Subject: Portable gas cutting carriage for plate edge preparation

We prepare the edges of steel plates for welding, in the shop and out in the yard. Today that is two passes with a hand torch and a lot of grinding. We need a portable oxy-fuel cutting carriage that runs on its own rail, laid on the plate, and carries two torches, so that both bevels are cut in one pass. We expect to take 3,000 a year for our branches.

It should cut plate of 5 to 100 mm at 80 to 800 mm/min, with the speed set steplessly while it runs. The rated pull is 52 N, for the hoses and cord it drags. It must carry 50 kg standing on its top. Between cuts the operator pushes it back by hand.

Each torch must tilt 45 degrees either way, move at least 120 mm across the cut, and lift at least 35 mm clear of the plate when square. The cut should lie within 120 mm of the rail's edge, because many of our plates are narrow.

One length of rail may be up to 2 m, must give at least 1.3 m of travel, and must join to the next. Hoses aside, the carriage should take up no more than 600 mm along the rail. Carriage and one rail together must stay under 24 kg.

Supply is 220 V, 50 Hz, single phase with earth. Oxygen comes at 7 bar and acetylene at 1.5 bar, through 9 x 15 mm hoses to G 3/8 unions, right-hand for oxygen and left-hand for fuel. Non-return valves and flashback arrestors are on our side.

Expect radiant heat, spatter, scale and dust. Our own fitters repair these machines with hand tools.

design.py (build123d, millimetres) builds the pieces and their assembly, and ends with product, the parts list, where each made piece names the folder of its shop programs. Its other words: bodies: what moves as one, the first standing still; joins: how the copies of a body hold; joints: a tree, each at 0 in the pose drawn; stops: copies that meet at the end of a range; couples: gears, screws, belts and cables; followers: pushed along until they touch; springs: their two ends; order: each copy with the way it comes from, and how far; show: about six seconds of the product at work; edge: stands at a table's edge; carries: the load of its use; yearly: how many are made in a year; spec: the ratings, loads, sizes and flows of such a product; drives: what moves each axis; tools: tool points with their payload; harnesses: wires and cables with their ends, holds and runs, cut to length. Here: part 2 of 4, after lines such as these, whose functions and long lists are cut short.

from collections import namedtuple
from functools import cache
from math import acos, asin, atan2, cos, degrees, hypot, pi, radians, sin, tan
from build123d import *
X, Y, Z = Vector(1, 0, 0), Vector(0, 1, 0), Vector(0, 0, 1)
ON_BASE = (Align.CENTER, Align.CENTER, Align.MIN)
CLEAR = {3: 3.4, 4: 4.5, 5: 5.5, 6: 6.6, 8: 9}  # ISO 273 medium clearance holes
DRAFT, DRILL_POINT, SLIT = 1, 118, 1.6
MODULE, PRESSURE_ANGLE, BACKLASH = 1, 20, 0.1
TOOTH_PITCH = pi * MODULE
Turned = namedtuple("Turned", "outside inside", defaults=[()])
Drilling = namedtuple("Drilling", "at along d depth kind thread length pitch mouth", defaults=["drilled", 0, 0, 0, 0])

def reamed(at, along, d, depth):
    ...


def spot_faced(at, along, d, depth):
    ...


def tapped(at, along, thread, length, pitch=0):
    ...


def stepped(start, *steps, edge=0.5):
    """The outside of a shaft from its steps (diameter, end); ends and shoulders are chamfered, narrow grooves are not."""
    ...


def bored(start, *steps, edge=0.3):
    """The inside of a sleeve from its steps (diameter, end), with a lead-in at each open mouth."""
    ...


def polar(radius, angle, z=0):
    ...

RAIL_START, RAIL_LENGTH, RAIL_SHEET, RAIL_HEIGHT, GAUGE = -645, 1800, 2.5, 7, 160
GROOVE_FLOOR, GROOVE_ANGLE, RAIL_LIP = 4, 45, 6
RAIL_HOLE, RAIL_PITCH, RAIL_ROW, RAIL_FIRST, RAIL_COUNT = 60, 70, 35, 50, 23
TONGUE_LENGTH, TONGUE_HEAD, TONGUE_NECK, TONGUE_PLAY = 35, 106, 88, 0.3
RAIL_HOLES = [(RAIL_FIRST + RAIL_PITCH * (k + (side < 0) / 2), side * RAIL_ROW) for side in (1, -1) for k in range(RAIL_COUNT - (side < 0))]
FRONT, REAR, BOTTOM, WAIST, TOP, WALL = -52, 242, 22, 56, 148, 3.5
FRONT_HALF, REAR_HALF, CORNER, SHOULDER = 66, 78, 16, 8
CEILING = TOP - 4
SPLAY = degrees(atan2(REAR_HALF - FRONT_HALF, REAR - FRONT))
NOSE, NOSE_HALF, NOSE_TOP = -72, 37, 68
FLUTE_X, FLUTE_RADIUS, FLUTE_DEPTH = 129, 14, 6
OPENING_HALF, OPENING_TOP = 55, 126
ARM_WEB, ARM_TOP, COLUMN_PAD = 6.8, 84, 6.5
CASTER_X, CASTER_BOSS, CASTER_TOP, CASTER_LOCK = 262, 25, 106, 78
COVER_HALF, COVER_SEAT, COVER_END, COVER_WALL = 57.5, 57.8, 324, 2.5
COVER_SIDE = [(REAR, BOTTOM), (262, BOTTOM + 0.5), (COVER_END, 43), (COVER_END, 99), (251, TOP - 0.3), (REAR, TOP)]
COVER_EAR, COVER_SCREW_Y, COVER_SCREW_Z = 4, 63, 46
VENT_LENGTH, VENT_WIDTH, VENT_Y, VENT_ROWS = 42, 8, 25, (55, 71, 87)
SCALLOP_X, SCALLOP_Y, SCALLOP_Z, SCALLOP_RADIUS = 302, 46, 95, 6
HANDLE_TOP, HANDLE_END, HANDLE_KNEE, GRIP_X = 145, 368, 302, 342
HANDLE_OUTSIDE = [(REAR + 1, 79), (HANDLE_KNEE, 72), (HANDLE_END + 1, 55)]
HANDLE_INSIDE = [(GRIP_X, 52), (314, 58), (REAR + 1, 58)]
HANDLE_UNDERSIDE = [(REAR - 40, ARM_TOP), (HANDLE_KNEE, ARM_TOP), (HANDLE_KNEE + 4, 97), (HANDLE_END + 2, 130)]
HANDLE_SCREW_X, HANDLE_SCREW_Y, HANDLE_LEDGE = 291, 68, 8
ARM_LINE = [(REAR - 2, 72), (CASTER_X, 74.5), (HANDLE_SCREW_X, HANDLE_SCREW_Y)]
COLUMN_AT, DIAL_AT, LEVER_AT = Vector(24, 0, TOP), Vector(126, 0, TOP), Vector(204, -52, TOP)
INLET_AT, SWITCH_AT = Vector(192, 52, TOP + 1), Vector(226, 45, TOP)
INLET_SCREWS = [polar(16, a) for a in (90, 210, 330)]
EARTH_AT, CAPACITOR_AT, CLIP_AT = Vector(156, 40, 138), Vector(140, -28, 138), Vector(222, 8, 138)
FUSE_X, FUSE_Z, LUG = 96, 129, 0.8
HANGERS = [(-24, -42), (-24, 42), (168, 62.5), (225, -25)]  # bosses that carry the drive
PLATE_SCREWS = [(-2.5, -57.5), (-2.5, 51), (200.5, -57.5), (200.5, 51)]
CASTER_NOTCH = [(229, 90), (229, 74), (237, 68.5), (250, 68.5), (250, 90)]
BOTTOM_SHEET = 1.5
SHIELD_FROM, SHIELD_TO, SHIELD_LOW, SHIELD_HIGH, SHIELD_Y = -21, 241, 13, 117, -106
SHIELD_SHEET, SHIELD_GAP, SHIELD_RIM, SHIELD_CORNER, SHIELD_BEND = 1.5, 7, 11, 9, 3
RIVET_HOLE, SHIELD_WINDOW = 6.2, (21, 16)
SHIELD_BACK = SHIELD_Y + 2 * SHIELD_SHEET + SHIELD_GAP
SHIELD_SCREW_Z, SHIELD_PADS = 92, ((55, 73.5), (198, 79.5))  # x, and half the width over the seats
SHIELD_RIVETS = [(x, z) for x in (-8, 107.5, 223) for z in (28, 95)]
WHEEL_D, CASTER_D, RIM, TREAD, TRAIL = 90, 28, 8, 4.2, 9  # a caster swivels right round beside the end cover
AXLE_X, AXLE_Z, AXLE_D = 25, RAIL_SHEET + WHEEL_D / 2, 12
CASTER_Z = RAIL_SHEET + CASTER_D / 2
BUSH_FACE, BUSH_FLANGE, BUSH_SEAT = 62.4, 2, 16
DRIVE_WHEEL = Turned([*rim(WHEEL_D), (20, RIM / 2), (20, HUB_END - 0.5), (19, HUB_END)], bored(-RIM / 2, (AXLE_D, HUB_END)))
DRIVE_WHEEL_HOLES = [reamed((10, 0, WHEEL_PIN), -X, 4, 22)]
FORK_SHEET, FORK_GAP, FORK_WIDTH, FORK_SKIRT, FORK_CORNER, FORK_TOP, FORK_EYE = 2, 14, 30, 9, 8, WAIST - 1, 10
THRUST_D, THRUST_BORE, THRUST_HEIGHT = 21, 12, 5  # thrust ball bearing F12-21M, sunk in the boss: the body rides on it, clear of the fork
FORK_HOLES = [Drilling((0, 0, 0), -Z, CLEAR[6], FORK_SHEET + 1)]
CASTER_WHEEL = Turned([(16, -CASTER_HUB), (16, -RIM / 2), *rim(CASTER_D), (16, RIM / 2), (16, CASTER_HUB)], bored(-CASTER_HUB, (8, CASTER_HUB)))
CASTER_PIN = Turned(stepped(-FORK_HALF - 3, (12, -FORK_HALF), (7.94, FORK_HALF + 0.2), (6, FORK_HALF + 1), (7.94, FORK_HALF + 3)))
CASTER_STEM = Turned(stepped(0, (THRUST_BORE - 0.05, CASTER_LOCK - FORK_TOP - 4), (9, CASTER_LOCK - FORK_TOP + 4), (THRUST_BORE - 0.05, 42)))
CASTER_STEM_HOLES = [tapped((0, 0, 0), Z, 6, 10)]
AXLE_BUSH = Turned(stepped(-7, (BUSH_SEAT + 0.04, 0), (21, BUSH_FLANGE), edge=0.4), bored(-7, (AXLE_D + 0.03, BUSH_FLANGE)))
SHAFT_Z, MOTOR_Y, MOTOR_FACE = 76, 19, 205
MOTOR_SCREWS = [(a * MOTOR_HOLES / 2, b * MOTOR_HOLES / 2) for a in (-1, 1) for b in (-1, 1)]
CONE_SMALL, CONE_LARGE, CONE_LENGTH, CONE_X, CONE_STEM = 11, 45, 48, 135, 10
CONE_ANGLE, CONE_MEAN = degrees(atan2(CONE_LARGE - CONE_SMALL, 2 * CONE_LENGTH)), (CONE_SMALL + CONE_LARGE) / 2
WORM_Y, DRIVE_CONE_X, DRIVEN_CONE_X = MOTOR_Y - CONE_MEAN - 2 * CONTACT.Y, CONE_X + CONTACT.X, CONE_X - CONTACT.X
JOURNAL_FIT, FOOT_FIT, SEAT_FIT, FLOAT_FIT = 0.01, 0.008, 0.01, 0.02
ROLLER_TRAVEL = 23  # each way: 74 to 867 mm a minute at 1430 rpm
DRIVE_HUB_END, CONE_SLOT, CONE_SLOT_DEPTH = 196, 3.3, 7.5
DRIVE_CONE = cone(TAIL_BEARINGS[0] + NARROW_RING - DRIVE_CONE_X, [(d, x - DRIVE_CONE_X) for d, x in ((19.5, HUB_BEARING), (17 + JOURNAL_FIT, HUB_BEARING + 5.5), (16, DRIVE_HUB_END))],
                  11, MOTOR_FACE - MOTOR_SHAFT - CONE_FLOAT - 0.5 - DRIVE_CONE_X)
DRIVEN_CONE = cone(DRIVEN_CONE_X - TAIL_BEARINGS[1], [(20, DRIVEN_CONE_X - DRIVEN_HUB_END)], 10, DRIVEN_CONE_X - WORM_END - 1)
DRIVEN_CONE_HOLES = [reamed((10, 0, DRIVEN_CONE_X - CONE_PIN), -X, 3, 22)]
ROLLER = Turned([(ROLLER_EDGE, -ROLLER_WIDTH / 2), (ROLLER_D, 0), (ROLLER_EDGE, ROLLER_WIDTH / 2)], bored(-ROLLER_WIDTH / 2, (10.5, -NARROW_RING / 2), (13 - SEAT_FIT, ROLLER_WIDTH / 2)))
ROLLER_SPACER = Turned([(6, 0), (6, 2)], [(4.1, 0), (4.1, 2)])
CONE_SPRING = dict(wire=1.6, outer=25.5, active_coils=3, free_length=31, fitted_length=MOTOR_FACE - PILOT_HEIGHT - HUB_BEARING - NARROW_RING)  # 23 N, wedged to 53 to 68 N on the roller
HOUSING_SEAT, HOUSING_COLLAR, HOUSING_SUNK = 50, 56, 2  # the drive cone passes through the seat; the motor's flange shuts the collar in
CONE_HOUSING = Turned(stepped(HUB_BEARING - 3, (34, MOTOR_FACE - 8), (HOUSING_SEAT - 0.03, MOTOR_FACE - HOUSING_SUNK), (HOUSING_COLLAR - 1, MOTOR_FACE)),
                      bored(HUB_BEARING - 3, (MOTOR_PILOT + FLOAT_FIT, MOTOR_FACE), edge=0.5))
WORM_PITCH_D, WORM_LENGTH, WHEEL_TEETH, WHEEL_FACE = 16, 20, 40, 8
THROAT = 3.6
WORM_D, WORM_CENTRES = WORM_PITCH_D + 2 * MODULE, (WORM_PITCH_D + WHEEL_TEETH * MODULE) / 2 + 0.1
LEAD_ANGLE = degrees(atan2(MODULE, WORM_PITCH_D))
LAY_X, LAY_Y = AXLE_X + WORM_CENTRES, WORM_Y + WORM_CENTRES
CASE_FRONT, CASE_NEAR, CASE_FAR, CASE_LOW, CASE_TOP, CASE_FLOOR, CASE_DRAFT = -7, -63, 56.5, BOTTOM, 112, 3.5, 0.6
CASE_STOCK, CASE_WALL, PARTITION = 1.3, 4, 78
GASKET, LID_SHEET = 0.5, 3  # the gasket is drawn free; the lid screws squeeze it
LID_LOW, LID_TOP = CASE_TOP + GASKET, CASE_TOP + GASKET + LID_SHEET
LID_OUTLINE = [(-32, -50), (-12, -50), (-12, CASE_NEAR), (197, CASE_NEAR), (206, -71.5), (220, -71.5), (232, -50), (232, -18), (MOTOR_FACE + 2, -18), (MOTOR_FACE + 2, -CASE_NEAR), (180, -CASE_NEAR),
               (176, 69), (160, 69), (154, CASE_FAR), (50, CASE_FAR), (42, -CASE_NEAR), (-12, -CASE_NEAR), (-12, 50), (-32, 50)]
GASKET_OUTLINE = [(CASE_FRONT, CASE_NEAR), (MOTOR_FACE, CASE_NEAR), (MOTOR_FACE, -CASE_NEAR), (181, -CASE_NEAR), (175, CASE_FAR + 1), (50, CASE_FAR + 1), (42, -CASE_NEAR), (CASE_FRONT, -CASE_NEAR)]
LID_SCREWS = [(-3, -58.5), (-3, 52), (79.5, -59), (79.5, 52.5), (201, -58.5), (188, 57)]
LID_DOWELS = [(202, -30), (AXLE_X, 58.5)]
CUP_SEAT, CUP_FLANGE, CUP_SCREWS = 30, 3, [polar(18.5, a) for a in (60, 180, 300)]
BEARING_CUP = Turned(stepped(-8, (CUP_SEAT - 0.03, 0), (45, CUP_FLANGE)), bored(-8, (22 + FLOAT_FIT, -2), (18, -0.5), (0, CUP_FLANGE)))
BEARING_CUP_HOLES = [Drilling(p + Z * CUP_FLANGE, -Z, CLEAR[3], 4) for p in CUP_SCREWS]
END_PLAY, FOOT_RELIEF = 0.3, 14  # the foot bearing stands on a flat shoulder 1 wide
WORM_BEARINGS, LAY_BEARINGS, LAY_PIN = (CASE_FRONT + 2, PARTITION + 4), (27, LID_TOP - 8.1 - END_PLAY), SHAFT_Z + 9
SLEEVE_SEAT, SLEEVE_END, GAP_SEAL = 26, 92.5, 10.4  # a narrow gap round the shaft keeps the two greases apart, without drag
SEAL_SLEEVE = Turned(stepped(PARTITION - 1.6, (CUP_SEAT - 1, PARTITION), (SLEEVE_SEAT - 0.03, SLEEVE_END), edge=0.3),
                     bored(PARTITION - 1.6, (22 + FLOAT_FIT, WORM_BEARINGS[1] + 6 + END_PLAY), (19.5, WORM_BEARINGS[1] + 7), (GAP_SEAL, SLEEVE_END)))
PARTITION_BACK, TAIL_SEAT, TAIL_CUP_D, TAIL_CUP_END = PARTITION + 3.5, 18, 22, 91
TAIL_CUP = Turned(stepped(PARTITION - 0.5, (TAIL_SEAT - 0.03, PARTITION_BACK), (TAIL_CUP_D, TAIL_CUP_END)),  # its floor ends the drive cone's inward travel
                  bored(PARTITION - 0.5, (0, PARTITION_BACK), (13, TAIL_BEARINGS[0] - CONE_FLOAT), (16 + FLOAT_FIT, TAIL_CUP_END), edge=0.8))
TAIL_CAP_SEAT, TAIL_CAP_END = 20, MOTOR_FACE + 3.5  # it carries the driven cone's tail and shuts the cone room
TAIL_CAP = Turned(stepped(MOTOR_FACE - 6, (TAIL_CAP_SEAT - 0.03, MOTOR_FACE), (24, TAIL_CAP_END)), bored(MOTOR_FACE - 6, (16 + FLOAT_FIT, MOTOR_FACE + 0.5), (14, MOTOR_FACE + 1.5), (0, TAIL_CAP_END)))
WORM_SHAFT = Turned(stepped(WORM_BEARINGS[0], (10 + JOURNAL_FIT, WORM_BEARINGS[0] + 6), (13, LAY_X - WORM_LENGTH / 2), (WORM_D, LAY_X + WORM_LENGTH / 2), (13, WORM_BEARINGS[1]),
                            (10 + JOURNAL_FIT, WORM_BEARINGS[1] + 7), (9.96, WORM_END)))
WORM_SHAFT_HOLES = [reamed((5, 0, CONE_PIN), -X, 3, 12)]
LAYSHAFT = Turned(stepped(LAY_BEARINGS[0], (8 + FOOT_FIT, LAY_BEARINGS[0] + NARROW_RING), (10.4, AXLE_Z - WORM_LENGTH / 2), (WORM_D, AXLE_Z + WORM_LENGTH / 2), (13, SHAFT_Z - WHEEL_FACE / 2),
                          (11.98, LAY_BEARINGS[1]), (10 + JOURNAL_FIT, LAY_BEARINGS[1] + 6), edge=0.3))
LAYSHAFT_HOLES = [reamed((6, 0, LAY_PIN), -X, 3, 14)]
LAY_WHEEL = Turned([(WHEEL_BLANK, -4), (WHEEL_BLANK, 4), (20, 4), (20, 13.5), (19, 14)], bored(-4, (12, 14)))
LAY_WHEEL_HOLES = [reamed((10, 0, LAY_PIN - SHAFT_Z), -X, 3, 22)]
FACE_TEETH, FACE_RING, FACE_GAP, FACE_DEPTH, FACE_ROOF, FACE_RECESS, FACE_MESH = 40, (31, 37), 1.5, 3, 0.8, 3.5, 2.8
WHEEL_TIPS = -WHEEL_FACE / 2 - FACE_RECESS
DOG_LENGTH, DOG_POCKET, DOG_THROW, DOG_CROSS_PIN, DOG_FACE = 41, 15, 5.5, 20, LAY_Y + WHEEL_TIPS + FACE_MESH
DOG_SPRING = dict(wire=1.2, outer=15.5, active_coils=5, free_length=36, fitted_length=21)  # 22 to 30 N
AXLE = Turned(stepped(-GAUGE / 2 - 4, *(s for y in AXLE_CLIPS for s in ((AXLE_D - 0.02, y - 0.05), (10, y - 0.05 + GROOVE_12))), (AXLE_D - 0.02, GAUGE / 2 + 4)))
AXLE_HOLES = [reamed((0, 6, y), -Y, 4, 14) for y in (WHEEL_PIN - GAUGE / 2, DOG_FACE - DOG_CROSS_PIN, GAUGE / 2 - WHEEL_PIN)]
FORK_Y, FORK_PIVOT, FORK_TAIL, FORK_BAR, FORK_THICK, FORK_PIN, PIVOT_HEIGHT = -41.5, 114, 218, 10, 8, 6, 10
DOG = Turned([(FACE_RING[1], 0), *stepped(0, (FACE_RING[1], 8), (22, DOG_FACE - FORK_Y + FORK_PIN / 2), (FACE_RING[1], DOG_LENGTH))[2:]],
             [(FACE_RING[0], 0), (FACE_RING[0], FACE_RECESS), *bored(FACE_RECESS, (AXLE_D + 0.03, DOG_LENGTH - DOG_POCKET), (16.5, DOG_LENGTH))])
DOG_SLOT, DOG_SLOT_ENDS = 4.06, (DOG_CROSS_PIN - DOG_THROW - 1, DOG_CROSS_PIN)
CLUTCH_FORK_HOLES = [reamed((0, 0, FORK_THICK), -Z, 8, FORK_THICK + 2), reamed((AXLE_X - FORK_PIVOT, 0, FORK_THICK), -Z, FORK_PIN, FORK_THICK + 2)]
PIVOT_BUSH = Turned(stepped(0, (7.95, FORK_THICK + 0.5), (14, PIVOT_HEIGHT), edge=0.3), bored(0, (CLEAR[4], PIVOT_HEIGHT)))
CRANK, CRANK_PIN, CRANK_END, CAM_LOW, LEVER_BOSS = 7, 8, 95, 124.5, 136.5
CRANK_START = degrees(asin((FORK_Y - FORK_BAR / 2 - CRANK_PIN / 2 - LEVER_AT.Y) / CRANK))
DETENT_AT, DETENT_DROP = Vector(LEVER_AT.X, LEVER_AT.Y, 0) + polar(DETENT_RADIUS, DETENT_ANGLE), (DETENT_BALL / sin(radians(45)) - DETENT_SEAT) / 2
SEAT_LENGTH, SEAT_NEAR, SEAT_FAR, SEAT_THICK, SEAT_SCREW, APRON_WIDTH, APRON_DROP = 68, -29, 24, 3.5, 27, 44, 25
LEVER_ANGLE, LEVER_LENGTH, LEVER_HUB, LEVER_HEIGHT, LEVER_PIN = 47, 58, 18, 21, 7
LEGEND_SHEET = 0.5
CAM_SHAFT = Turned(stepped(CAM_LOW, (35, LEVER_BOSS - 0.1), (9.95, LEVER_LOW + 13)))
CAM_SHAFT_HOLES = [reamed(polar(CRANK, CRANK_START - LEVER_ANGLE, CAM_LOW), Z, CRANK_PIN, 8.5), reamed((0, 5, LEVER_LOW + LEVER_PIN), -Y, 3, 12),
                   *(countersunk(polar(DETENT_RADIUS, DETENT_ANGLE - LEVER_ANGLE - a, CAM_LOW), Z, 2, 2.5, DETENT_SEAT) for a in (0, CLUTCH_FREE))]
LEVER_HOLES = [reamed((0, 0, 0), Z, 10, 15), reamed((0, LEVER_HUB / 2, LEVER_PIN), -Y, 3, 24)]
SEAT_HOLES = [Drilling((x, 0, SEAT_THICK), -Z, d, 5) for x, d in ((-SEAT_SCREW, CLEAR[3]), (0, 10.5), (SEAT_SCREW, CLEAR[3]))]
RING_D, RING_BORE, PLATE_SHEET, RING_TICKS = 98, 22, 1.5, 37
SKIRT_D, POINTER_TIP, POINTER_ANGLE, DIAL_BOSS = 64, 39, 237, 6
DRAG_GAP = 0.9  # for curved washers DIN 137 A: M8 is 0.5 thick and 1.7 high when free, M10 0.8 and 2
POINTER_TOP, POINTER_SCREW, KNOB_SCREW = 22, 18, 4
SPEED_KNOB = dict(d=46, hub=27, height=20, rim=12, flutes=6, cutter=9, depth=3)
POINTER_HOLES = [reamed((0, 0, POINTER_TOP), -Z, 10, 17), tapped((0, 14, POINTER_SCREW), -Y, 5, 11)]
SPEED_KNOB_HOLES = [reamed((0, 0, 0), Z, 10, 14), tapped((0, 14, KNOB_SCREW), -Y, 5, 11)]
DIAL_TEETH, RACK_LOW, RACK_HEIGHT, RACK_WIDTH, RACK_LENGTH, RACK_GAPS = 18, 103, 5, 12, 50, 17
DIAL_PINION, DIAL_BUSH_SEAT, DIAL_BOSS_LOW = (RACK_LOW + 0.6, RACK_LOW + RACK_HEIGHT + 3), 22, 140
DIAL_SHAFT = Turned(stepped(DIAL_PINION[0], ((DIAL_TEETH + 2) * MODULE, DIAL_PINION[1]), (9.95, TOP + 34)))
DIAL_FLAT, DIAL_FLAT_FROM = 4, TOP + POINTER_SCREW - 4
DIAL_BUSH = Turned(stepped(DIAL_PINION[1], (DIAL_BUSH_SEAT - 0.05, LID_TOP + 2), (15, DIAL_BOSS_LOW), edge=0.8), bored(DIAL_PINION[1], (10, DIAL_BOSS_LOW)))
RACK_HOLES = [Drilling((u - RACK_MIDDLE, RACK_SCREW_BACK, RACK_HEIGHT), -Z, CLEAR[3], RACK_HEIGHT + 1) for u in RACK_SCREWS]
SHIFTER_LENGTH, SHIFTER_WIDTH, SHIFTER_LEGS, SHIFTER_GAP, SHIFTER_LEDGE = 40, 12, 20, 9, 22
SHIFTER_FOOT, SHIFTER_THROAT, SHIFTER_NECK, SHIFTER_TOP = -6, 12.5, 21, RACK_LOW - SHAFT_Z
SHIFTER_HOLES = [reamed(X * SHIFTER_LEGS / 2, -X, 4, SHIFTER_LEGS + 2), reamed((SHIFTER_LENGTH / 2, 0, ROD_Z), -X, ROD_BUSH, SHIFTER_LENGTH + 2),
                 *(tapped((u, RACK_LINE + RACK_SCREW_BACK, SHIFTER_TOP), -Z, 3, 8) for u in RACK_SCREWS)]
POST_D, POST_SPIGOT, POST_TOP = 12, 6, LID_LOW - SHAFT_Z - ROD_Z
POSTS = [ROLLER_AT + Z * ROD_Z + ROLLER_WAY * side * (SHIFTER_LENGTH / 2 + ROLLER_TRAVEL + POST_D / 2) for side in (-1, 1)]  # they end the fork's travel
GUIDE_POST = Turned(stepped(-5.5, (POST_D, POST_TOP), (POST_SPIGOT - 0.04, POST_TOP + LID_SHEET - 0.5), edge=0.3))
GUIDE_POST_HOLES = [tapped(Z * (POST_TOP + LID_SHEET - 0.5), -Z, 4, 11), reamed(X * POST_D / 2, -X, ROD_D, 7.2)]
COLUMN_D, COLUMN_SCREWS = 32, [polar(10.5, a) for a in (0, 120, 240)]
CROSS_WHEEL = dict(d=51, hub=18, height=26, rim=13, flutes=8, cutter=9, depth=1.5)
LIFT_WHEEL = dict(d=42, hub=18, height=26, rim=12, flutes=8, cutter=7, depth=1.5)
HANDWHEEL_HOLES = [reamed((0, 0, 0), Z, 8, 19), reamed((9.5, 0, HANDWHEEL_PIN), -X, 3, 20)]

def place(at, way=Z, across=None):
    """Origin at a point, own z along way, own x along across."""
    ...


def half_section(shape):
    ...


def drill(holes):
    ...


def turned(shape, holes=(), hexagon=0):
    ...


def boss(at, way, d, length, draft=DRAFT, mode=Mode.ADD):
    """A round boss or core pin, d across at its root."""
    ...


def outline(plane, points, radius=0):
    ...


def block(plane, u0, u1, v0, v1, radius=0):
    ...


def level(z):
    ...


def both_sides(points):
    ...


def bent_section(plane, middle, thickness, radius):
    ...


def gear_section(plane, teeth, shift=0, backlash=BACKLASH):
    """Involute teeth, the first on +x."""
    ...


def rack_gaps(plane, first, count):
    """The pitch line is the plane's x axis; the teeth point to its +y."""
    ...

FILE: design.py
def fluted(plane, d, flutes, cutter, depth):
    with BuildSketch(plane) as sketch:
        Circle(d / 2)
        with PolarLocations(d / 2 + cutter - depth, flutes, start_angle=180 / flutes):
            Circle(cutter, mode=Mode.SUBTRACT)
    return sketch.sketch


# ================================================================ rail
def tongue(start, play=0):
    return both_sides([(start - 1, TONGUE_NECK / 2 + play), (start + 12 - play, TONGUE_NECK / 2 + play), (start + 12 - play, TONGUE_HEAD / 2 + play),
                       (start + TONGUE_LENGTH - 5 + play, TONGUE_HEAD / 2 + play), (start + TONGUE_LENGTH + play, TONGUE_HEAD / 2 - 5 + play)])


def rail_middle_line():
    lead = 1.5 * RAIL_SHEET * tan(radians(GROOVE_ANGLE / 2))
    inner, outer, low = (GAUGE - GROOVE_FLOOR) / 2 - lead, (GAUGE + GROOVE_FLOOR) / 2 + lead, RAIL_SHEET / 2
    lip = polar(RAIL_LIP + lead, GROOVE_ANGLE)
    return [(inner - (RAIL_HEIGHT - RAIL_SHEET) / tan(radians(GROOVE_ANGLE)), RAIL_HEIGHT - low), (inner, low), (outer, low), (outer + lip.X, low + lip.Y)]


def make_rail():
    half = rail_middle_line()
    with BuildPart() as part:
        extrude(bent_section(Plane.YZ, [*((-y, z) for y, z in reversed(half)), *half], RAIL_SHEET, RAIL_SHEET), RAIL_LENGTH, dir=X)
        extrude(outline(Plane.XY, [(2 * RAIL_LENGTH - x, y) for x, y in tongue(RAIL_LENGTH, TONGUE_PLAY)]), RAIL_HEIGHT, mode=Mode.SUBTRACT)
        extrude(outline(level(RAIL_HEIGHT - RAIL_SHEET), [(-x, y) for x, y in tongue(0)]), RAIL_SHEET)
        with BuildSketch():
            with Locations(*RAIL_HOLES):
                Circle(RAIL_HOLE / 2)
        extrude(amount=RAIL_HEIGHT, mode=Mode.SUBTRACT)
    return part.part


# ================================================================ body
def side_at(x, z):
    """Half the body's width, above its waist."""
    return FRONT_HALF + (x - FRONT) * tan(radians(SPLAY)) + (TOP - z) * tan(radians(DRAFT))


def body_plan(z, inset, rear):
    front = FRONT - (TOP - WAIST) * tan(radians(DRAFT)) + inset
    with BuildSketch(level(z)) as sketch:
        Polygon(*both_sides([(rear, side_at(rear, WAIST) - inset), (front, side_at(front, WAIST) - inset)]), align=None)
        fillet(sketch.vertices().group_by(Axis.X)[0], CORNER - inset)
    return sketch.sketch


@cache
def body_room():
    with BuildPart() as part:
        extrude(body_plan(BOTTOM - 1, WALL - 0.2, REAR - WALL), CEILING - BOTTOM + 1, taper=DRAFT)
        fillet(part.edges().group_by(Axis.Z)[-1], SHOULDER - WALL)
    return part.part


def axle_notch():
    return outline(Plane.XZ, [(AXLE_X - 14, BOTTOM - 1), (AXLE_X + 14, BOTTOM - 1), (AXLE_X + 12, AXLE_Z + 6), (AXLE_X + 6, AXLE_Z + 12), (AXLE_X - 6, AXLE_Z + 12), (AXLE_X - 12, AXLE_Z + 6)])


def motor_opening():
    return outline(Plane.YZ.offset(REAR), [(-OPENING_HALF - 2, BOTTOM - 12), (OPENING_HALF + 2, BOTTOM - 12), (OPENING_HALF, OPENING_TOP), (-OPENING_HALF, OPENING_TOP)], 6)


def nose_pocket():
    return extrude(block(level(WAIST), NOSE + 3.5, FRONT - 2, 3.5 - NOSE_HALF, NOSE_HALF - 3.5, 5), NOSE_TOP - WAIST - 6, taper=4, mode=Mode.PRIVATE)


def caster_notches(z):
    return [outline(level(z), [(x, side * y) for x, y in CASTER_NOTCH], 2) for side in (-1, 1)]


def body_pins():
    with BuildPart() as part:
        for side in (-1, 1):
            boss((CASTER_X, side * GAUGE / 2, WAIST), Z, 11.4, CASTER_TOP - WAIST - 4, 1.2)
            boss((CASTER_X, side * GAUGE / 2, WAIST), Z, THRUST_D + 0.7, FORK_TOP + THRUST_HEIGHT - WAIST, 3)
            boss((HANDLE_SCREW_X, side * HANDLE_SCREW_Y, WAIST), Z, 8.5, 13, 3)
        boss((DIAL_AT.X, DIAL_AT.Y, DIAL_BOSS_LOW), Z, 9.4, TOP + DIAL_BOSS - DIAL_BOSS_LOW, 2.5)
        boss((LEVER_AT.X, LEVER_AT.Y, LEVER_BOSS), Z, 9.4, TOP - LEVER_BOSS, 2.5)
    return part.part


@cache
def body_casting():
    with BuildPart() as part:
        extrude(body_plan(WAIST, 0, REAR + 30), TOP - WAIST, taper=DRAFT)
        fillet(part.edges().group_by(Axis.Z)[-1], SHOULDER)
        extrude(body_plan(WAIST, 0, REAR + 30), BOTTOM - WAIST, taper=DRAFT)
        extrude(outline(Plane.XZ, [(REAR, 0), (REAR, WAIST), (REAR + 1, WAIST), (REAR, TOP + 1), (REAR + 40, TOP + 1), (REAR + 40, 0)]), GAUGE, both=True, mode=Mode.SUBTRACT)
        extrude(block(Plane.XY, REAR, REAR + 5, -COVER_SEAT, COVER_SEAT), 2 * TOP, mode=Mode.SUBTRACT)
        for x, half in SHIELD_PADS:  # arched pads take the shield on either side
            with BuildPart():
                with BuildSketch(Plane.XZ):
                    with Locations((x, SHIELD_SCREW_Z)):
                        Circle(24)
                    Polygon((x - 25, WAIST), (x + 25, WAIST), (x + 24, SHIELD_SCREW_Z), (x - 24, SHIELD_SCREW_Z), align=None)
                extrude(amount=half + 5, both=True)
                extrude(block(level(WAIST), x - 30, x + 30, -half - 0.52, half + 0.52), 70, taper=DRAFT, mode=Mode.INTERSECT)
        extrude(block(level(WAIST), NOSE, FRONT + 10, -NOSE_HALF, NOSE_HALF, 9), NOSE_TOP - WAIST, taper=DRAFT)
        add(nose_pocket(), mode=Mode.SUBTRACT)
        boss(INLET_AT - Z * 6, Z, 41, 6, 3)
        add(body_room(), mode=Mode.SUBTRACT)
        for side in (-1, 1):
            centre = (FLUTE_X, side * (side_at(FLUTE_X, TOP) + FLUTE_RADIUS - FLUTE_DEPTH))
            inner = side_at(FLUTE_X, TOP) - FLUTE_DEPTH - 2.5
            extrude(outline(level(CEILING + 1), [(FLUTE_X + u, side * (inner + v)) for u, v in ((-6, 0), (6, 0), (15, 6.5), (-15, 6.5))]), CEILING + 1 - WAIST, dir=(0, side * tan(radians(DRAFT)), -1))
            boss((*centre, TOP), -Z, 2 * FLUTE_RADIUS, TOP - WAIST - 4, mode=Mode.SUBTRACT)
            extrude(outline(level(WAIST), [(x, side * (y + way * ARM_WEB / 2)) for way in (1, -1) for x, y in ARM_LINE[::way]]), ARM_TOP - WAIST, taper=DRAFT)
            boss((HANDLE_SCREW_X, side * HANDLE_SCREW_Y, WAIST), Z, 16, ARM_TOP - WAIST)
            boss((HANDLE_SCREW_X, side * HANDLE_SCREW_Y, ARM_TOP), -Z, 4.8, 11, 2.5, Mode.SUBTRACT)
            boss((CASTER_X, side * GAUGE / 2, WAIST), Z, CASTER_BOSS, CASTER_TOP - WAIST - 2)
            boss((CASTER_X, side * GAUGE / 2, CASTER_TOP - 2), Z, CASTER_BOSS - 2, 2, 30)
            extrude(block(level(CEILING + 0.5), REAR - 6.9, REAR - 0.5, side * (COVER_SCREW_Y - 6), side * (COVER_SCREW_Y + 6)), COVER_SCREW_Z - 7 - CEILING, taper=0.6)
        for x, y in HANGERS:
            boss((x, y, CEILING + 1), -Z, 8.9, CEILING + 1 - LID_TOP, 0.8)
        for at, d, low in ((COLUMN_AT, 44, TOP - COLUMN_PAD), (DIAL_AT, 19, DIAL_BOSS_LOW), (LEVER_AT, 19, LEVER_BOSS), *((p, 10, p.Z) for p in (EARTH_AT, CAPACITOR_AT, CLIP_AT))):
            boss((at.X, at.Y, CEILING + 1), -Z, d, CEILING + 1 - low, 2)
        boss(DIAL_AT, Z, 21, DIAL_BOSS, 2)
        add(body_pins(), mode=Mode.SUBTRACT)
        extrude(axle_notch(), REAR_HALF, both=True, mode=Mode.SUBTRACT)
        extrude(motor_opening(), -12, mode=Mode.SUBTRACT)
        for notch in caster_notches(BOTTOM):
            extrude(notch, WAIST - BOTTOM, taper=DRAFT, mode=Mode.SUBTRACT)
    return part.part


FUSE_WAY = Vector(-sin(radians(SPLAY)), cos(radians(SPLAY)), tan(radians(DRAFT))).normalized()
FUSE_AT = Vector(FUSE_X, side_at(FUSE_X, FUSE_Z), FUSE_Z)
FUSE_WALL = WALL - 0.2 + (WAIST - BOTTOM + 1) * tan(radians(DRAFT))
SEAT_PLACE = place(LEVER_AT, Z, polar(1, -SPLAY))
SEAT_SCREWS = [LEVER_AT + polar(r, -SPLAY) for r in (-SEAT_SCREW, SEAT_SCREW)]
BODY_HOLES = [reamed(COLUMN_AT, -Z, 8, 9), *(Drilling(COLUMN_AT + p, -Z, CLEAR[5], 9) for p in COLUMN_SCREWS), reamed(DIAL_AT + Z * DIAL_BOSS, -Z, 10, 16), reamed(LEVER_AT, -Z, 10, 20),
              *(tapped(p, -Z, 3, 6) for p in SEAT_SCREWS), Drilling(INLET_AT, -Z, 19, 7), *(tapped(INLET_AT + p, -Z, 3, 7) for p in INLET_SCREWS),
              Drilling(SWITCH_AT, -Z, 12.2, 5), Drilling(FUSE_AT, -FUSE_WAY, 12.2, 6), *(tapped(p, Z, 4, 5.8) for p in (EARTH_AT, CAPACITOR_AT, CLIP_AT)),
              *(tapped((x, y, LID_TOP), Z, 4, 11) for x, y in HANGERS),
              *(h for s in (-1, 1) for h in (
                  reamed((CASTER_X, s * GAUGE / 2, WAIST), Z, THRUST_BORE, 42.5), tapped((CASTER_X, s * (GAUGE / 2 + 13), CASTER_LOCK), -s * Y, 6, 11),
                  tapped((HANDLE_SCREW_X, s * HANDLE_SCREW_Y, ARM_TOP), -Z, 6, 18), tapped((REAR, s * COVER_SCREW_Y, COVER_SCREW_Z), -X, 5, 9),
                  tapped((NOSE + 10, s * 25, NOSE_TOP), -Z, 6, 9),
                  *(tapped((x, s * (half + 0.5), SHIELD_SCREW_Z), -s * Y, 6, 9) for x, half in SHIELD_PADS)))]


def make_body():
    with BuildPart() as part:
        add(body_casting())
        drill(BODY_HOLES)
    return part.part


def cover_form(inset):
    with BuildPart() as part:
        with BuildSketch(Plane.XZ):
            Polygon((REAR - 20, BOTTOM - 0.5), *COVER_SIDE[1:-1], (REAR - 18, TOP + 0.6), align=None)
            if inset:
                offset(amount=-inset, kind=Kind.INTERSECTION)
        extrude(amount=COVER_HALF + 1, both=True)
        extrude(block(Plane.YZ.offset(REAR), inset - COVER_HALF, COVER_HALF - inset, 0, 2 * TOP), COVER_END - REAR + 1, taper=DRAFT, mode=Mode.INTERSECT)
        fillet([e for e in part.edges() if e.center().X > REAR + 1], 4 - inset)
        for side in (-1, 1):  # a scallop in each upper corner
            floor = block(Plane.YZ.offset(SCALLOP_X - inset), side * (SCALLOP_Y - inset), side * GAUGE / 2, SCALLOP_Z - inset, TOP, SCALLOP_RADIUS + inset)
            extrude(floor, COVER_END - SCALLOP_X + 4, taper=-2, mode=Mode.SUBTRACT)
            fillet(part.edges(Select.NEW), 1)
    return part.part


@cache
def cover_casting():
    with BuildPart() as part:
        add(cover_form(0))
        with BuildSketch(Plane.YZ.offset(REAR)):
            with Locations((0, COVER_SCREW_Z)):
                SlotCenterToCenter(2 * COVER_SCREW_Y, 11.5)
        extrude(amount=COVER_EAR, taper=2)
        add(cover_form(COVER_WALL), mode=Mode.SUBTRACT)
        with BuildSketch(Plane.YZ.offset(COVER_END)):
            with Locations(*[(side * VENT_Y, z) for side in (-1, 1) for z in VENT_ROWS]):
                SlotOverall(VENT_LENGTH, VENT_WIDTH)
        extrude(amount=-COVER_WALL - 1, taper=5, mode=Mode.SUBTRACT)
    return part.part


COVER_HOLES = [Drilling((REAR, side * COVER_SCREW_Y, COVER_SCREW_Z), X, CLEAR[5], 5) for side in (-1, 1)]


def make_end_cover():
    with BuildPart() as part:
        add(cover_casting())
        drill(COVER_HOLES)
    return part.part


def under_handle():
    return outline(Plane.XZ, [*HANDLE_UNDERSIDE, (HANDLE_END + 60, HANDLE_UNDERSIDE[-1][1]), (HANDLE_END + 60, 0), (HANDLE_UNDERSIDE[0][0], 0)])


def grip_pocket():
    return extrude(block(level(110), GRIP_X + 5, HANDLE_END - 4, -47, 47, 5), HANDLE_TOP - 114, taper=2.5, mode=Mode.PRIVATE)


@cache
def handle_casting():
    with BuildPart() as part:
        with BuildSketch(level(ARM_TOP)) as plan:
            Polygon(*reversed(both_sides(HANDLE_OUTSIDE)), align=None)
            fillet(plan.vertices().group_by(Axis.X)[-1], 6)
        extrude(amount=HANDLE_TOP - ARM_TOP, taper=DRAFT)
        spread = (HANDLE_TOP - ARM_TOP) * tan(radians(DRAFT))
        window = [(x + spread, y + spread) for x, y in HANDLE_INSIDE[:2]] + [(REAR - 20, HANDLE_INSIDE[2][1] + spread)]
        extrude(outline(level(HANDLE_TOP), both_sides(window), 4), ARM_TOP - HANDLE_TOP, taper=DRAFT, mode=Mode.SUBTRACT)
        fillet([e for e in part.edges().group_by(Axis.Z)[-1] if e.center().X > REAR + 3], 3)
        for side in (-1, 1):
            boss((CASTER_X, side * GAUGE / 2, HANDLE_TOP), -Z, CASTER_BOSS + 4.5, HANDLE_TOP - ARM_TOP, mode=Mode.SUBTRACT)
            fillet(part.edges(Select.NEW).group_by(Axis.Z)[-1], 2)
            extrude(block(level(ARM_TOP), HANDLE_SCREW_X - 12, HANDLE_SCREW_X + 10.5, side * 61, side * 77, 5), HANDLE_LEDGE, taper=2)
            extrude(block(level(HANDLE_TOP), HANDLE_SCREW_X - 10, HANDLE_SCREW_X + 10, side * 61.5, side * 90, 6), ARM_TOP + HANDLE_LEDGE - HANDLE_TOP, taper=DRAFT, mode=Mode.SUBTRACT)
        add(grip_pocket(), mode=Mode.SUBTRACT)
        extrude(under_handle(), 100, both=True, mode=Mode.SUBTRACT)
    return part.part


HANDLE_HOLES = [Drilling((HANDLE_SCREW_X, side * HANDLE_SCREW_Y, ARM_TOP), Z, CLEAR[6], 9) for side in (-1, 1)]


def make_handle():
    with BuildPart() as part:
        add(handle_casting())
        drill(HANDLE_HOLES)
    return part.part


def make_bottom_plate():
    with BuildPart() as part:
        with BuildSketch():
            add(body_plan(0, 1, REAR - 0.5))
            add(caster_notches(0), mode=Mode.SUBTRACT)
            with Locations(*PLATE_SCREWS):
                Circle(2.5, mode=Mode.SUBTRACT)
            with Locations((222, 0)), GridLocations(0, 14, 1, 7):  # air for the fan
                SlotOverall(24, 5, mode=Mode.SUBTRACT)
        extrude(amount=BOTTOM_SHEET)
    return part.part


def shield_outline(z, inset, low=SHIELD_LOW):
    with BuildSketch(level(z)) as sketch:
        add(block(Plane.XY, SHIELD_FROM + inset, SHIELD_TO - inset, low, SHIELD_HIGH - inset))
        fillet(sketch.vertices().group_by(Axis.Y)[-1], SHIELD_CORNER - inset)
    return sketch.sketch


def shield_pan(inset, depth=SHIELD_RIM, low=SHIELD_LOW):
    """The shield's rim runs along its top and down both sides."""
    with BuildPart() as part:
        extrude(shield_outline(-inset, inset, low), inset - depth)
        fillet([e for e in part.edges().group_by(Axis.Z)[-1] if e.center().Y > low + 1], SHIELD_BEND + SHIELD_SHEET - inset)
    return part.part


def make_heat_shield():
    with BuildPart() as part:
        add(shield_pan(0))
        add(shield_pan(SHIELD_SHEET), mode=Mode.SUBTRACT)
        with BuildSketch():
            with Locations(*SHIELD_RIVETS):
                Circle(RIVET_HOLE / 2)
            with Locations(*[(x, SHIELD_SCREW_Z) for x, _ in SHIELD_PADS]):
                SlotOverall(*SHIELD_WINDOW, rotation=90)
        extrude(amount=-SHIELD_SHEET, mode=Mode.SUBTRACT)
    return part.part


def make_inner_shield():
    with BuildPart() as part:
        with BuildSketch():
            add(shield_outline(0, SHIELD_SHEET + 1.5, SHIELD_LOW + 2))
            with Locations(*SHIELD_RIVETS):
                Circle(RIVET_HOLE / 2, mode=Mode.SUBTRACT)
            with Locations(*[(x, SHIELD_SCREW_Z) for x, _ in SHIELD_PADS]):
                Circle(3.5, mode=Mode.SUBTRACT)
        extrude(amount=SHIELD_SHEET)
    return part.part


def spacer(d, bore_d, length):
    return Turned(stepped(0, (d, length), edge=0.3), bored(0, (bore_d, length)))


SHIELD_SPACER = spacer(12, RIVET_HOLE, SHIELD_GAP)
FRONT_STANDOFF, REAR_STANDOFF = (spacer(14, CLEAR[6], -SHIELD_BACK - half) for _, half in SHIELD_PADS)


def make_shield_spacer():
    return turned(SHIELD_SPACER)


def make_front_standoff():
    return turned(FRONT_STANDOFF)


def make_rear_standoff():
    return turned(REAR_STANDOFF)


# ================================================================ running gear
def make_drive_wheel():
    return turned(DRIVE_WHEEL, DRIVE_WHEEL_HOLES)


def make_axle():
    return turned(AXLE, AXLE_HOLES)


def make_axle_bush():
    return turned(AXLE_BUSH)


def make_caster_wheel():
    return turned(CASTER_WHEEL)


def make_caster_pin():
    return turned(CASTER_PIN)


def make_caster_stem():
    return turned(CASTER_STEM, CASTER_STEM_HOLES)


def fork_cheek():
    """One cheek from the side, down from the fork's top."""
    with BuildSketch() as sketch:
        half, low, nose, heel = FORK_WIDTH / 2, FORK_SKIRT - FORK_TOP, -TRAIL - FORK_EYE, FORK_EYE - TRAIL
        add(outline(Plane.XY, [(-half, 0), (-half, -8), (nose, -22), (nose, low), (heel, low), (heel, -27), (half, -13), (half, 0)]))
        fillet(sketch.vertices().group_by(Axis.Y)[0], FORK_CORNER)
        with Locations((-TRAIL, CASTER_Z - FORK_TOP)):
            Circle(4.1, mode=Mode.SUBTRACT)
    return sketch.sketch


def make_caster_fork():
    half, low = (FORK_GAP + FORK_SHEET) / 2, FORK_SKIRT - FORK_TOP - 1
    with BuildPart() as part:
        extrude(bent_section(Plane.YZ.offset(-FORK_WIDTH), [(-half, low), (-half, -FORK_SHEET / 2), (half, -FORK_SHEET / 2), (half, low)], FORK_SHEET, FORK_SHEET), 2 * FORK_WIDTH, dir=X)
        extrude(Plane.XZ * fork_cheek(), FORK_GAP, both=True, mode=Mode.INTERSECT)
        drill(FORK_HOLES)
    return part.part


# ================================================================ gear case and drive
ROOM_NEAR, ROOM_FAR = CASE_NEAR + CASE_WALL, CASE_FAR - CASE_WALL
CASE_ROOMS = [([(CASE_FRONT + 5, ROOM_NEAR), (PARTITION, ROOM_NEAR), (PARTITION, ROOM_FAR), (CASE_FRONT + 5, ROOM_FAR)], 8),  # the worms run in gear grease, the cones in traction grease
              ([(PARTITION_BACK, ROOM_NEAR), (MOTOR_FACE - 6, ROOM_NEAR), (MOTOR_FACE - 6, ROOM_FAR), (PARTITION_BACK, ROOM_FAR)], 6)]


def case_rooms(z):
    return [outline(level(z), points, radius) for points, radius in CASE_ROOMS]


def case_core():
    with BuildPart() as part:
        for room in (*case_rooms(CASE_TOP), block(level(CASE_TOP), AXLE_X - 15, AXLE_X + 15, 40, ROOM_FAR + 2, 3.5)):
            extrude(room, CASE_LOW + CASE_FLOOR - CASE_TOP, taper=DRAFT)
    return part.part


@cache
def case_casting():
    depth = CASE_TOP - CASE_LOW
    with BuildPart() as part:
        extrude(block(level(CASE_TOP), CASE_FRONT - CASE_STOCK, MOTOR_FACE + CASE_STOCK, CASE_NEAR, CASE_FAR, 5), -depth, taper=CASE_DRAFT)
        extrude(block(level(CASE_TOP), AXLE_X - 14, AXLE_X + 14, CASE_FAR - 3.5, -CASE_NEAR, 3), AXLE_Z - 14 - CASE_TOP, taper=CASE_DRAFT)
        boss((*LID_SCREWS[-1], CASE_TOP), -Z, 8.6, 16)
        add(case_core(), mode=Mode.SUBTRACT)
        fillet(part.edges().filter_by_position(Axis.Z, CASE_LOW + CASE_FLOOR - 0.1, CASE_LOW + CASE_FLOOR + 0.1), 1.5)
        boss((LAY_X, LAY_Y, CASE_LOW + 1), Z, 24, LAY_BEARINGS[0] + 4 - CASE_LOW, 3)
        boss((LAY_X, LAY_Y, LAY_BEARINGS[0] + 5), -Z, 15, 4.5, 5, Mode.SUBTRACT)
    return part.part


CUP_PLACES = [place((CASE_FRONT, WORM_Y, SHAFT_Z), -X, -Z), place((LAY_X, LAY_Y, LID_TOP))]
CUP_SCREW_PLACES = [cup * Pos(p) for cup in CUP_PLACES for p in CUP_SCREWS]
CASE_BORES = dict(cup=spot_faced((CASE_FRONT, WORM_Y, SHAFT_Z), X, CUP_SEAT, 8), sleeve=spot_faced((PARTITION - 1.5, WORM_Y, SHAFT_Z), X, SLEEVE_SEAT, 7.5),
                  sleeve_face=spot_faced((PARTITION - 1.5, WORM_Y, SHAFT_Z), X, CUP_SEAT - 0.5, 1.5),
                  housing=spot_faced((MOTOR_FACE, MOTOR_Y, SHAFT_Z), -X, HOUSING_SEAT, 11), collar=spot_faced((MOTOR_FACE, MOTOR_Y, SHAFT_Z), -X, HOUSING_COLLAR, HOUSING_SUNK),
                  tail=spot_faced((PARTITION_BACK + 1, MOTOR_Y, SHAFT_Z), -X, TAIL_SEAT, 6), tail_face=spot_faced((PARTITION_BACK + 1, MOTOR_Y, SHAFT_Z), -X, TAIL_CUP_D + 1, 1),
                  driven=spot_faced((MOTOR_FACE, WORM_Y, SHAFT_Z), -X, TAIL_CAP_SEAT, 8),
                  foot=spot_faced((LAY_X, LAY_Y, LAY_BEARINGS[0] + 5), -Z, 16 + FLOAT_FIT, 5), relief=spot_faced((LAY_X, LAY_Y, LAY_BEARINGS[0] + 5), -Z, FOOT_RELIEF, 5.6),
                  undercut=spot_faced((LAY_X, LAY_Y, LAY_BEARINGS[0] + 1), -Z, 16.4, 1))
CASE_HOLES = [*(tapped((x, y, CASE_TOP), -Z, 4, 10) for x, y in LID_SCREWS), *(tapped((x, y, CASE_LOW), Z, 4, 10) for x, y in PLATE_SCREWS), *(reamed((x, y, CASE_TOP), -Z, 3, 8) for x, y in LID_DOWELS),
              *(tapped(p.position, X, 3, 8) for p in CUP_SCREW_PLACES[:3]), *(tapped((MOTOR_FACE, MOTOR_Y + a, SHAFT_Z + b), -X, 5, 12) for a, b in MOTOR_SCREWS),
              reamed((AXLE_X, CASE_NEAR, AXLE_Z), Y, BUSH_SEAT, 2 - 2 * CASE_NEAR)]


def make_gear_case():
    with BuildPart() as part:
        add(case_casting())
        split(bisect_by=Plane.YZ.offset(CASE_FRONT))
        split(bisect_by=Plane.YZ.offset(MOTOR_FACE), keep=Keep.BOTTOM)
        drill([*CASE_BORES.values(), *CASE_HOLES])
    return part.part


def make_lid_gasket():
    with BuildPart() as part:
        with BuildSketch():
            add(outline(Plane.XY, GASKET_OUTLINE, 4))
            add(case_rooms(0), mode=Mode.SUBTRACT)
            for points, d in ((LID_SCREWS, CLEAR[4]), (LID_DOWELS, 3)):
                with Locations(*points):
                    Circle(d / 2, mode=Mode.SUBTRACT)
        extrude(amount=GASKET)
    return part.part

def lid_face():
    with BuildSketch() as sketch:
        add(outline(Plane.XY, LID_OUTLINE, 2))
        with Locations(*LID_SCREWS, *HANGERS, (FORK_PIVOT, FORK_Y)):
            Circle(CLEAR[4] / 2, mode=Mode.SUBTRACT)
        with Locations((LAY_X, LAY_Y)):
            Circle(CUP_SEAT / 2 + 0.05, mode=Mode.SUBTRACT)
        with Locations((AXLE_X, FORK_Y - DOG_THROW / 2)):
            SlotCenterToCenter(DOG_THROW, FORK_PIN + 2, rotation=90, mode=Mode.SUBTRACT)
        with BuildLine(mode=Mode.PRIVATE) as path:  # ends the clutch lever's swing
            CenterArc((LEVER_AT.X, LEVER_AT.Y), CRANK, CRANK_START + 1, CRANK_END - CRANK_START - 2)
        SlotArc(path.edge(), CRANK_PIN + 0.4, mode=Mode.SUBTRACT)
    return sketch.sketch


LID_HOLES = [*(tapped((LAY_X + p.X, LAY_Y + p.Y, LID_SHEET), -Z, 3, 5) for p in CUP_SCREWS), *(Drilling((x, y, LID_SHEET), -Z, 3.1, 4) for x, y in LID_DOWELS),
             *(reamed((p.X, p.Y, LID_SHEET), -Z, d, 5) for p, d in ((DIAL_AT, DIAL_BUSH_SEAT), *((post, POST_SPIGOT) for post in POSTS))), tapped(DETENT_AT + Z * LID_SHEET, -Z, 8, 6)]


def make_gear_case_lid():
    with BuildPart() as part:
        extrude(lid_face(), LID_SHEET)
        drill(LID_HOLES)
    return part.part


def make_bearing_cup():
    return turned(BEARING_CUP, BEARING_CUP_HOLES)


def make_seal_sleeve():
    return turned(SEAL_SLEEVE)


def make_tail_cup():
    return turned(TAIL_CUP)


def make_tail_cap():
    return turned(TAIL_CAP)


def make_cone_housing():
    return turned(CONE_HOUSING)


def make_drive_cone():
    with BuildPart() as part:
        revolve(half_section(DRIVE_CONE), Axis.Z)
        with Locations((0, 0, DRIVE_CONE.outside[-1][1] - CONE_SLOT_DEPTH)):
            Box(CONE_LARGE, CONE_SLOT, CONE_SLOT_DEPTH, align=ON_BASE, mode=Mode.SUBTRACT)
    return part.part


def make_driven_cone():
    return turned(DRIVEN_CONE, DRIVEN_CONE_HOLES)


def make_roller():
    crown, seat = ([(d / 2, z) for d, z in points] for points in ROLLER)
    with BuildPart() as part:
        with BuildSketch(Plane.XZ):
            with BuildLine():
                ThreePointArc(*crown)
                Polyline(crown[0], *seat, crown[-1])
            make_face()
        revolve(axis=Axis.Z)
    return part.part


def make_roller_spacer():
    return turned(ROLLER_SPACER)


def make_roller_fork():
    half = SHIFTER_WIDTH / 2
    with BuildPart() as part:
        extrude(block(level(SHIFTER_THROAT), -SHIFTER_LENGTH / 2, SHIFTER_LENGTH / 2, -half, half), SHIFTER_NECK - SHIFTER_THROAT)
        extrude(block(level(SHIFTER_NECK), -SHIFTER_LENGTH / 2, SHIFTER_LENGTH / 2, -half, SHIFTER_LEDGE), SHIFTER_TOP - SHIFTER_NECK)
        for side in (-1, 1):
            extrude(block(level(SHIFTER_FOOT), side * SHIFTER_GAP / 2, side * SHIFTER_LEGS / 2, -half, half), SHIFTER_THROAT - SHIFTER_FOOT)
        drill(SHIFTER_HOLES)
    return part.part


def make_guide_post():
    return turned(GUIDE_POST, GUIDE_POST_HOLES)


def make_speed_rack():
    with BuildPart() as part:
        extrude(block(Plane.XY, -RACK_LENGTH / 2, RACK_LENGTH / 2, -MODULE, RACK_WIDTH - MODULE), RACK_HEIGHT)
        extrude(rack_gaps(Plane(origin=(0, 0, RACK_HEIGHT), x_dir=X, z_dir=-Z), -(RACK_GAPS // 2) * TOOTH_PITCH, RACK_GAPS), RACK_HEIGHT, mode=Mode.SUBTRACT)
        drill(RACK_HOLES)
    return part.part


def spur(blank, teeth, low, high, holes, shift=0):
    with BuildPart() as part:
        revolve(half_section(blank), Axis.Z)
        with BuildSketch(level(low)):
            Circle(teeth * MODULE)
            add(gear_section(Plane.XY, teeth, shift), mode=Mode.SUBTRACT)
        extrude(amount=high - low, mode=Mode.SUBTRACT)
        drill(holes)
    return part.part


WORM_ROOT = WORM_PITCH_D - 2.5 * MODULE
WORM_GROOVE = TOOTH_PITCH / 2 - 2.5 * MODULE * tan(radians(PRESSURE_ANGLE))  # wide at the root


def worm(blank, middle, holes):
    """A right-handed single-start worm; its groove faces +x at the middle."""
    outer = WORM_D / 2 + 0.2
    flare = WORM_GROOVE / 2 + (outer - WORM_ROOT / 2) * tan(radians(PRESSURE_ANGLE))
    with BuildPart() as turn:
        with BuildLine() as path:
            Helix(TOOTH_PITCH, TOOTH_PITCH, WORM_PITCH_D / 2)
        sweep(outline(Plane.XZ, [(WORM_ROOT / 2, -WORM_GROOVE / 2), (outer, -flare), (outer, flare), (WORM_ROOT / 2, WORM_GROOVE / 2)]), path.wire(), is_frenet=True)
    with BuildPart() as part:
        revolve(Rot(0, 0, 90) * half_section(blank), Axis.Z)
        for k in range(-4, 4):
            with Locations((0, 0, middle + k * TOOTH_PITCH)):
                add(turn.part, mode=Mode.SUBTRACT)
        drill(holes)
    return part.part


def make_worm_shaft():
    return worm(WORM_SHAFT, LAY_X, WORM_SHAFT_HOLES)


def make_worm_layshaft():
    return worm(LAYSHAFT, AXLE_Z, LAYSHAFT_HOLES)


def wheel_section(z):
    hollow = max(hypot(WORM_PITCH_D, THROAT) - hypot(WORM_PITCH_D, 2 * z), 0) * tan(radians(PRESSURE_ANGLE))
    twist = degrees(2 * z * tan(radians(LEAD_ANGLE)) / (WHEEL_TEETH * MODULE))
    return gear_section(level(z).rotated((0, 0, twist)), WHEEL_TEETH, backlash=hollow)


@cache
def wheel_rim():
    with BuildPart() as part:
        for band in ((-WHEEL_FACE, -THROAT), (-THROAT, 0, THROAT), (THROAT, WHEEL_FACE)):
            loft([wheel_section(width / 2) for width in band])
        Hole(9)
    return part.part


def worm_wheel(bore_d, holes=()):
    with BuildPart() as part:
        add(wheel_rim())
        revolve(half_section(Turned([(20, -WHEEL_FACE / 2), *LAY_WHEEL.outside[3:]], bored(-WHEEL_FACE / 2, (bore_d, LAY_WHEEL.outside[-1][1])))), Axis.Z)
        drill(holes)
    return part.part


def make_layshaft_worm_wheel():
    return worm_wheel(12, LAY_WHEEL_HOLES)


def cut_face_teeth(tips, first=0):
    half, flare = FACE_GAP / 2, FACE_GAP / 2 + FACE_ROOF
    side = [(flare, tips), (half, tips + FACE_ROOF), (half, tips + FACE_DEPTH)]
    gap = extrude(outline(Plane.YZ.offset(FACE_RING[0] / 2 - 0.5), [*side, *((-u, z) for u, z in reversed(side))]), (FACE_RING[1] - FACE_RING[0]) / 2 + 1, dir=X, mode=Mode.PRIVATE)
    with PolarLocations(0, FACE_TEETH, start_angle=first):
        add(gap, mode=Mode.SUBTRACT)


def make_axle_worm_wheel():
    with BuildPart() as part:
        add(worm_wheel(AXLE_D + 0.03))
        with Locations((0, 0, WHEEL_TIPS)):
            add(ring(*reversed(FACE_RING), FACE_RECESS))
        cut_face_teeth(WHEEL_TIPS)
    return part.part


def make_clutch_dog():
    near, far = DOG_SLOT_ENDS
    with BuildPart() as part:
        revolve(half_section(DOG), Axis.Z)
        with BuildSketch(Plane.XZ):
            with Locations((0, (near + far) / 2)):
                SlotCenterToCenter(far - near, DOG_SLOT, rotation=90)
        extrude(amount=12, both=True, mode=Mode.SUBTRACT)
        cut_face_teeth(0, 180 / FACE_TEETH)
    return part.part


def clutch_fork_face():
    with BuildSketch() as sketch:
        add(block(Plane.XY, AXLE_X - FORK_PIVOT, FORK_TAIL - FORK_PIVOT, -FORK_BAR / 2, FORK_BAR / 2, 2))
        Circle(9)
        with Locations((AXLE_X - FORK_PIVOT, 0)):  # the eye covers the pin's slot in the lid
            Circle(11)
    return sketch.sketch


def make_clutch_fork():
    with BuildPart() as part:
        extrude(clutch_fork_face(), FORK_THICK)
        drill(CLUTCH_FORK_HOLES)
    return part.part


def make_pivot_bush():
    return turned(PIVOT_BUSH)


def make_clutch_crank():
    return turned(CAM_SHAFT, CAM_SHAFT_HOLES)


def ring(outer, inner, length):
    return turned(Turned([(outer, 0), (outer, length)], [(inner, 0), (inner, length)]))


def make_cone_spring():
    return ring(CONE_SPRING["outer"], CONE_SPRING["outer"] - 2 * CONE_SPRING["wire"], CONE_SPRING["fitted_length"])


def make_dog_spring():
    return ring(DOG_SPRING["outer"], DOG_SPRING["outer"] - 2 * DOG_SPRING["wire"], DOG_SPRING["fitted_length"])


# ================================================================ controls
DIAL_TURN = degrees(ROLLER_TRAVEL / (DIAL_TEETH * MODULE / 2))
DIAL_MESH = (90 - CONE_ANGLE - POINTER_ANGLE) % (360 / DIAL_TEETH)  # a tooth faces the rack at the middle of the scale
DIAL_TICKS = [(polar(36 if k % 4 == 0 else 40, a), polar(45, a)) for k in range(RING_TICKS) for a in [DIAL_TURN * (2 * k / (RING_TICKS - 1) - 1)]]
TICK_WIDTH, TICK_DEPTH = 0.15, 0.3


def dial_ring_face():
    with BuildSketch() as sketch:
        Circle(RING_D / 2)
        Circle(RING_BORE / 2, mode=Mode.SUBTRACT)
    return sketch.sketch


def make_dial_ring():
    with BuildPart() as part:
        extrude(dial_ring_face(), PLATE_SHEET)
        with BuildSketch(level(PLATE_SHEET)):
            for inner, outer in DIAL_TICKS:
                with Locations((inner + outer) / 2):
                    Rectangle((outer - inner).length, TICK_WIDTH, rotation=degrees(atan2(outer.Y, outer.X)))
        extrude(amount=-TICK_DEPTH, mode=Mode.SUBTRACT)
    return part.part


def make_dial_shaft():
    with BuildPart() as part:
        with Locations(Rot(0, 0, DIAL_MESH)):
            add(spur(DIAL_SHAFT, DIAL_TEETH, *DIAL_PINION, ()))
        extrude(block(level(DIAL_FLAT_FROM), -6, 6, DIAL_FLAT, 6), 30, mode=Mode.SUBTRACT)
    return part.part


def make_dial_bush():
    return turned(DIAL_BUSH)


SKIRT_LOW = PLATE_SHEET + 1


def hub_groove(z, depth, mode):
    """Cores out a dial hub between its bore and its skin."""
    revolve(half_section(Turned([(24, z), (22.8, z + depth)], [(17.5, z), (18.7, z + depth)])), Axis.Z, mode=mode)


def pointer_core():
    seat = DIAL_BOSS + DRAG_GAP
    with BuildPart() as part:
        boss((0, 0, SKIRT_LOW), Z, SKIRT_D - 6, seat - SKIRT_LOW, 55)
        boss((0, 0, seat), Z, 9.2, POINTER_TOP - seat, 2)
        hub_groove(seat, 8, Mode.ADD)
    return part.part


@cache
def pointer_casting():
    r = SKIRT_D / 2
    with BuildPart() as part:
        with BuildSketch(Plane.YZ):
            with BuildLine():
                Polyline((14, 14), (13.7, POINTER_TOP), (0, POINTER_TOP), (0, SKIRT_LOW), (r, SKIRT_LOW), (r - 0.2, 6))
                RadiusArc((r - 0.2, 6), (14, 14), -40)
            make_face()
        revolve(axis=Axis.Z)
        loft([outline(Plane.YZ.offset(x), [(-half, SKIRT_LOW), (half, SKIRT_LOW), (0.6, high), (-0.6, high)]) for x, half, high in ((13, 17, 16), (POINTER_TIP, 1, 5))], ruled=True)
        add(pointer_core(), mode=Mode.SUBTRACT)
    return part.part


def finished(casting, holes):
    with BuildPart() as part:
        add(casting)
        drill(holes)
    return part.part


def make_dial_pointer():
    return finished(pointer_casting(), POINTER_HOLES)


@cache
def wheel_casting(d, hub, height, rim, flutes, cutter, depth):
    with BuildPart() as part:
        extrude(fluted(level(height - 3), d, flutes, cutter, depth), 3 - rim, taper=2)
        boss((0, 0, height - 3), Z, d - 2 * depth - 0.2, 3, 15)
        boss((0, 0, height - rim), Z, d - 2 * depth - 5, rim - 3.5, 3, Mode.SUBTRACT)
        boss((0, 0, height - 3), -Z, hub + 1.6, height - 3, 2)
        fillet(part.edges().filter_by(GeomType.CIRCLE).filter_by_position(Axis.Z, height - 3.6, height - 3.4), 0.8)
        boss((0, 0, 0), Z, 7, height - 6, 2, Mode.SUBTRACT)
        if hub > 24:
            hub_groove(0, 12, Mode.SUBTRACT)
    return part.part


def make_speed_knob():
    return finished(wheel_casting(**SPEED_KNOB), SPEED_KNOB_HOLES)


def make_cross_handwheel():
    return finished(wheel_casting(**CROSS_WHEEL), HANDWHEEL_HOLES)


def make_lift_handwheel():
    return finished(wheel_casting(**LIFT_WHEEL), HANDWHEEL_HOLES)


BLADE_LOW, LEVER_CORE = 4, (9.4, 17)


@cache
def lever_casting():
    with BuildPart() as part:
        with BuildSketch(level(BLADE_LOW)):
            RectangleRounded(LEVER_HUB, LEVER_HUB, 2.5)
        extrude(amount=LEVER_HEIGHT - BLADE_LOW, taper=1.5)
        extrude(outline(level(BLADE_LOW), both_sides([(LEVER_LENGTH, 2.5), (0, 3.4)]), 1), LEVER_HEIGHT - BLADE_LOW, Z, taper=1.5)
        fillet(part.edges(Select.NEW).group_by(SortBy.LENGTH)[-1], 2.5)
        boss((0, 0, BLADE_LOW), -Z, LEVER_HUB - 0.4, BLADE_LOW, 2)
        boss((0, 0, 0), Z, *LEVER_CORE, 2, Mode.SUBTRACT)
    return part.part


def make_clutch_lever():
    return finished(lever_casting(), LEVER_HOLES)


@cache
def seat_casting():
    with BuildPart() as part:
        with BuildSketch(Plane.XZ.offset(-SEAT_NEAR)) as apron:
            Polygon((-APRON_WIDTH / 2, 0), (-13, -APRON_DROP), (13, -APRON_DROP), (APRON_WIDTH / 2, 0), align=None)
            fillet(apron.vertices().group_by(Axis.Y)[0], 16)
        extrude(amount=-5)
        extrude(block(Plane.XY, -APRON_WIDTH, APRON_WIDTH, SEAT_NEAR + 0.2, SEAT_NEAR + 4.3), -APRON_DROP - 1, taper=DRAFT, mode=Mode.INTERSECT)
        extrude(block(Plane.XY, -SEAT_LENGTH / 2, SEAT_LENGTH / 2, SEAT_NEAR, SEAT_FAR, 7), SEAT_THICK, taper=4)
    return part.part


def make_lever_seat():
    return finished(seat_casting(), SEAT_HOLES)


def make_legend_plate():
    with BuildPart() as part:
        with BuildSketch():
            add(block(Plane.XY, 1 - SEAT_LENGTH / 2, SEAT_LENGTH / 2 - 1, 1 - SEAT_FAR, SEAT_FAR - 1, 6))
            for hole in SEAT_HOLES:
                with Locations(hole.at[:2]):
                    Circle(hole.d / 2, mode=Mode.SUBTRACT)
        extrude(amount=LEGEND_SHEET)
    return part.part


def make_switch_plate():
    with BuildPart() as part:
        with BuildSketch():
            add(block(Plane.XY, -13, 13, -24, 24, 3))
            Circle(6.1, mode=Mode.SUBTRACT)
        extrude(amount=PLATE_SHEET)
    return part.part
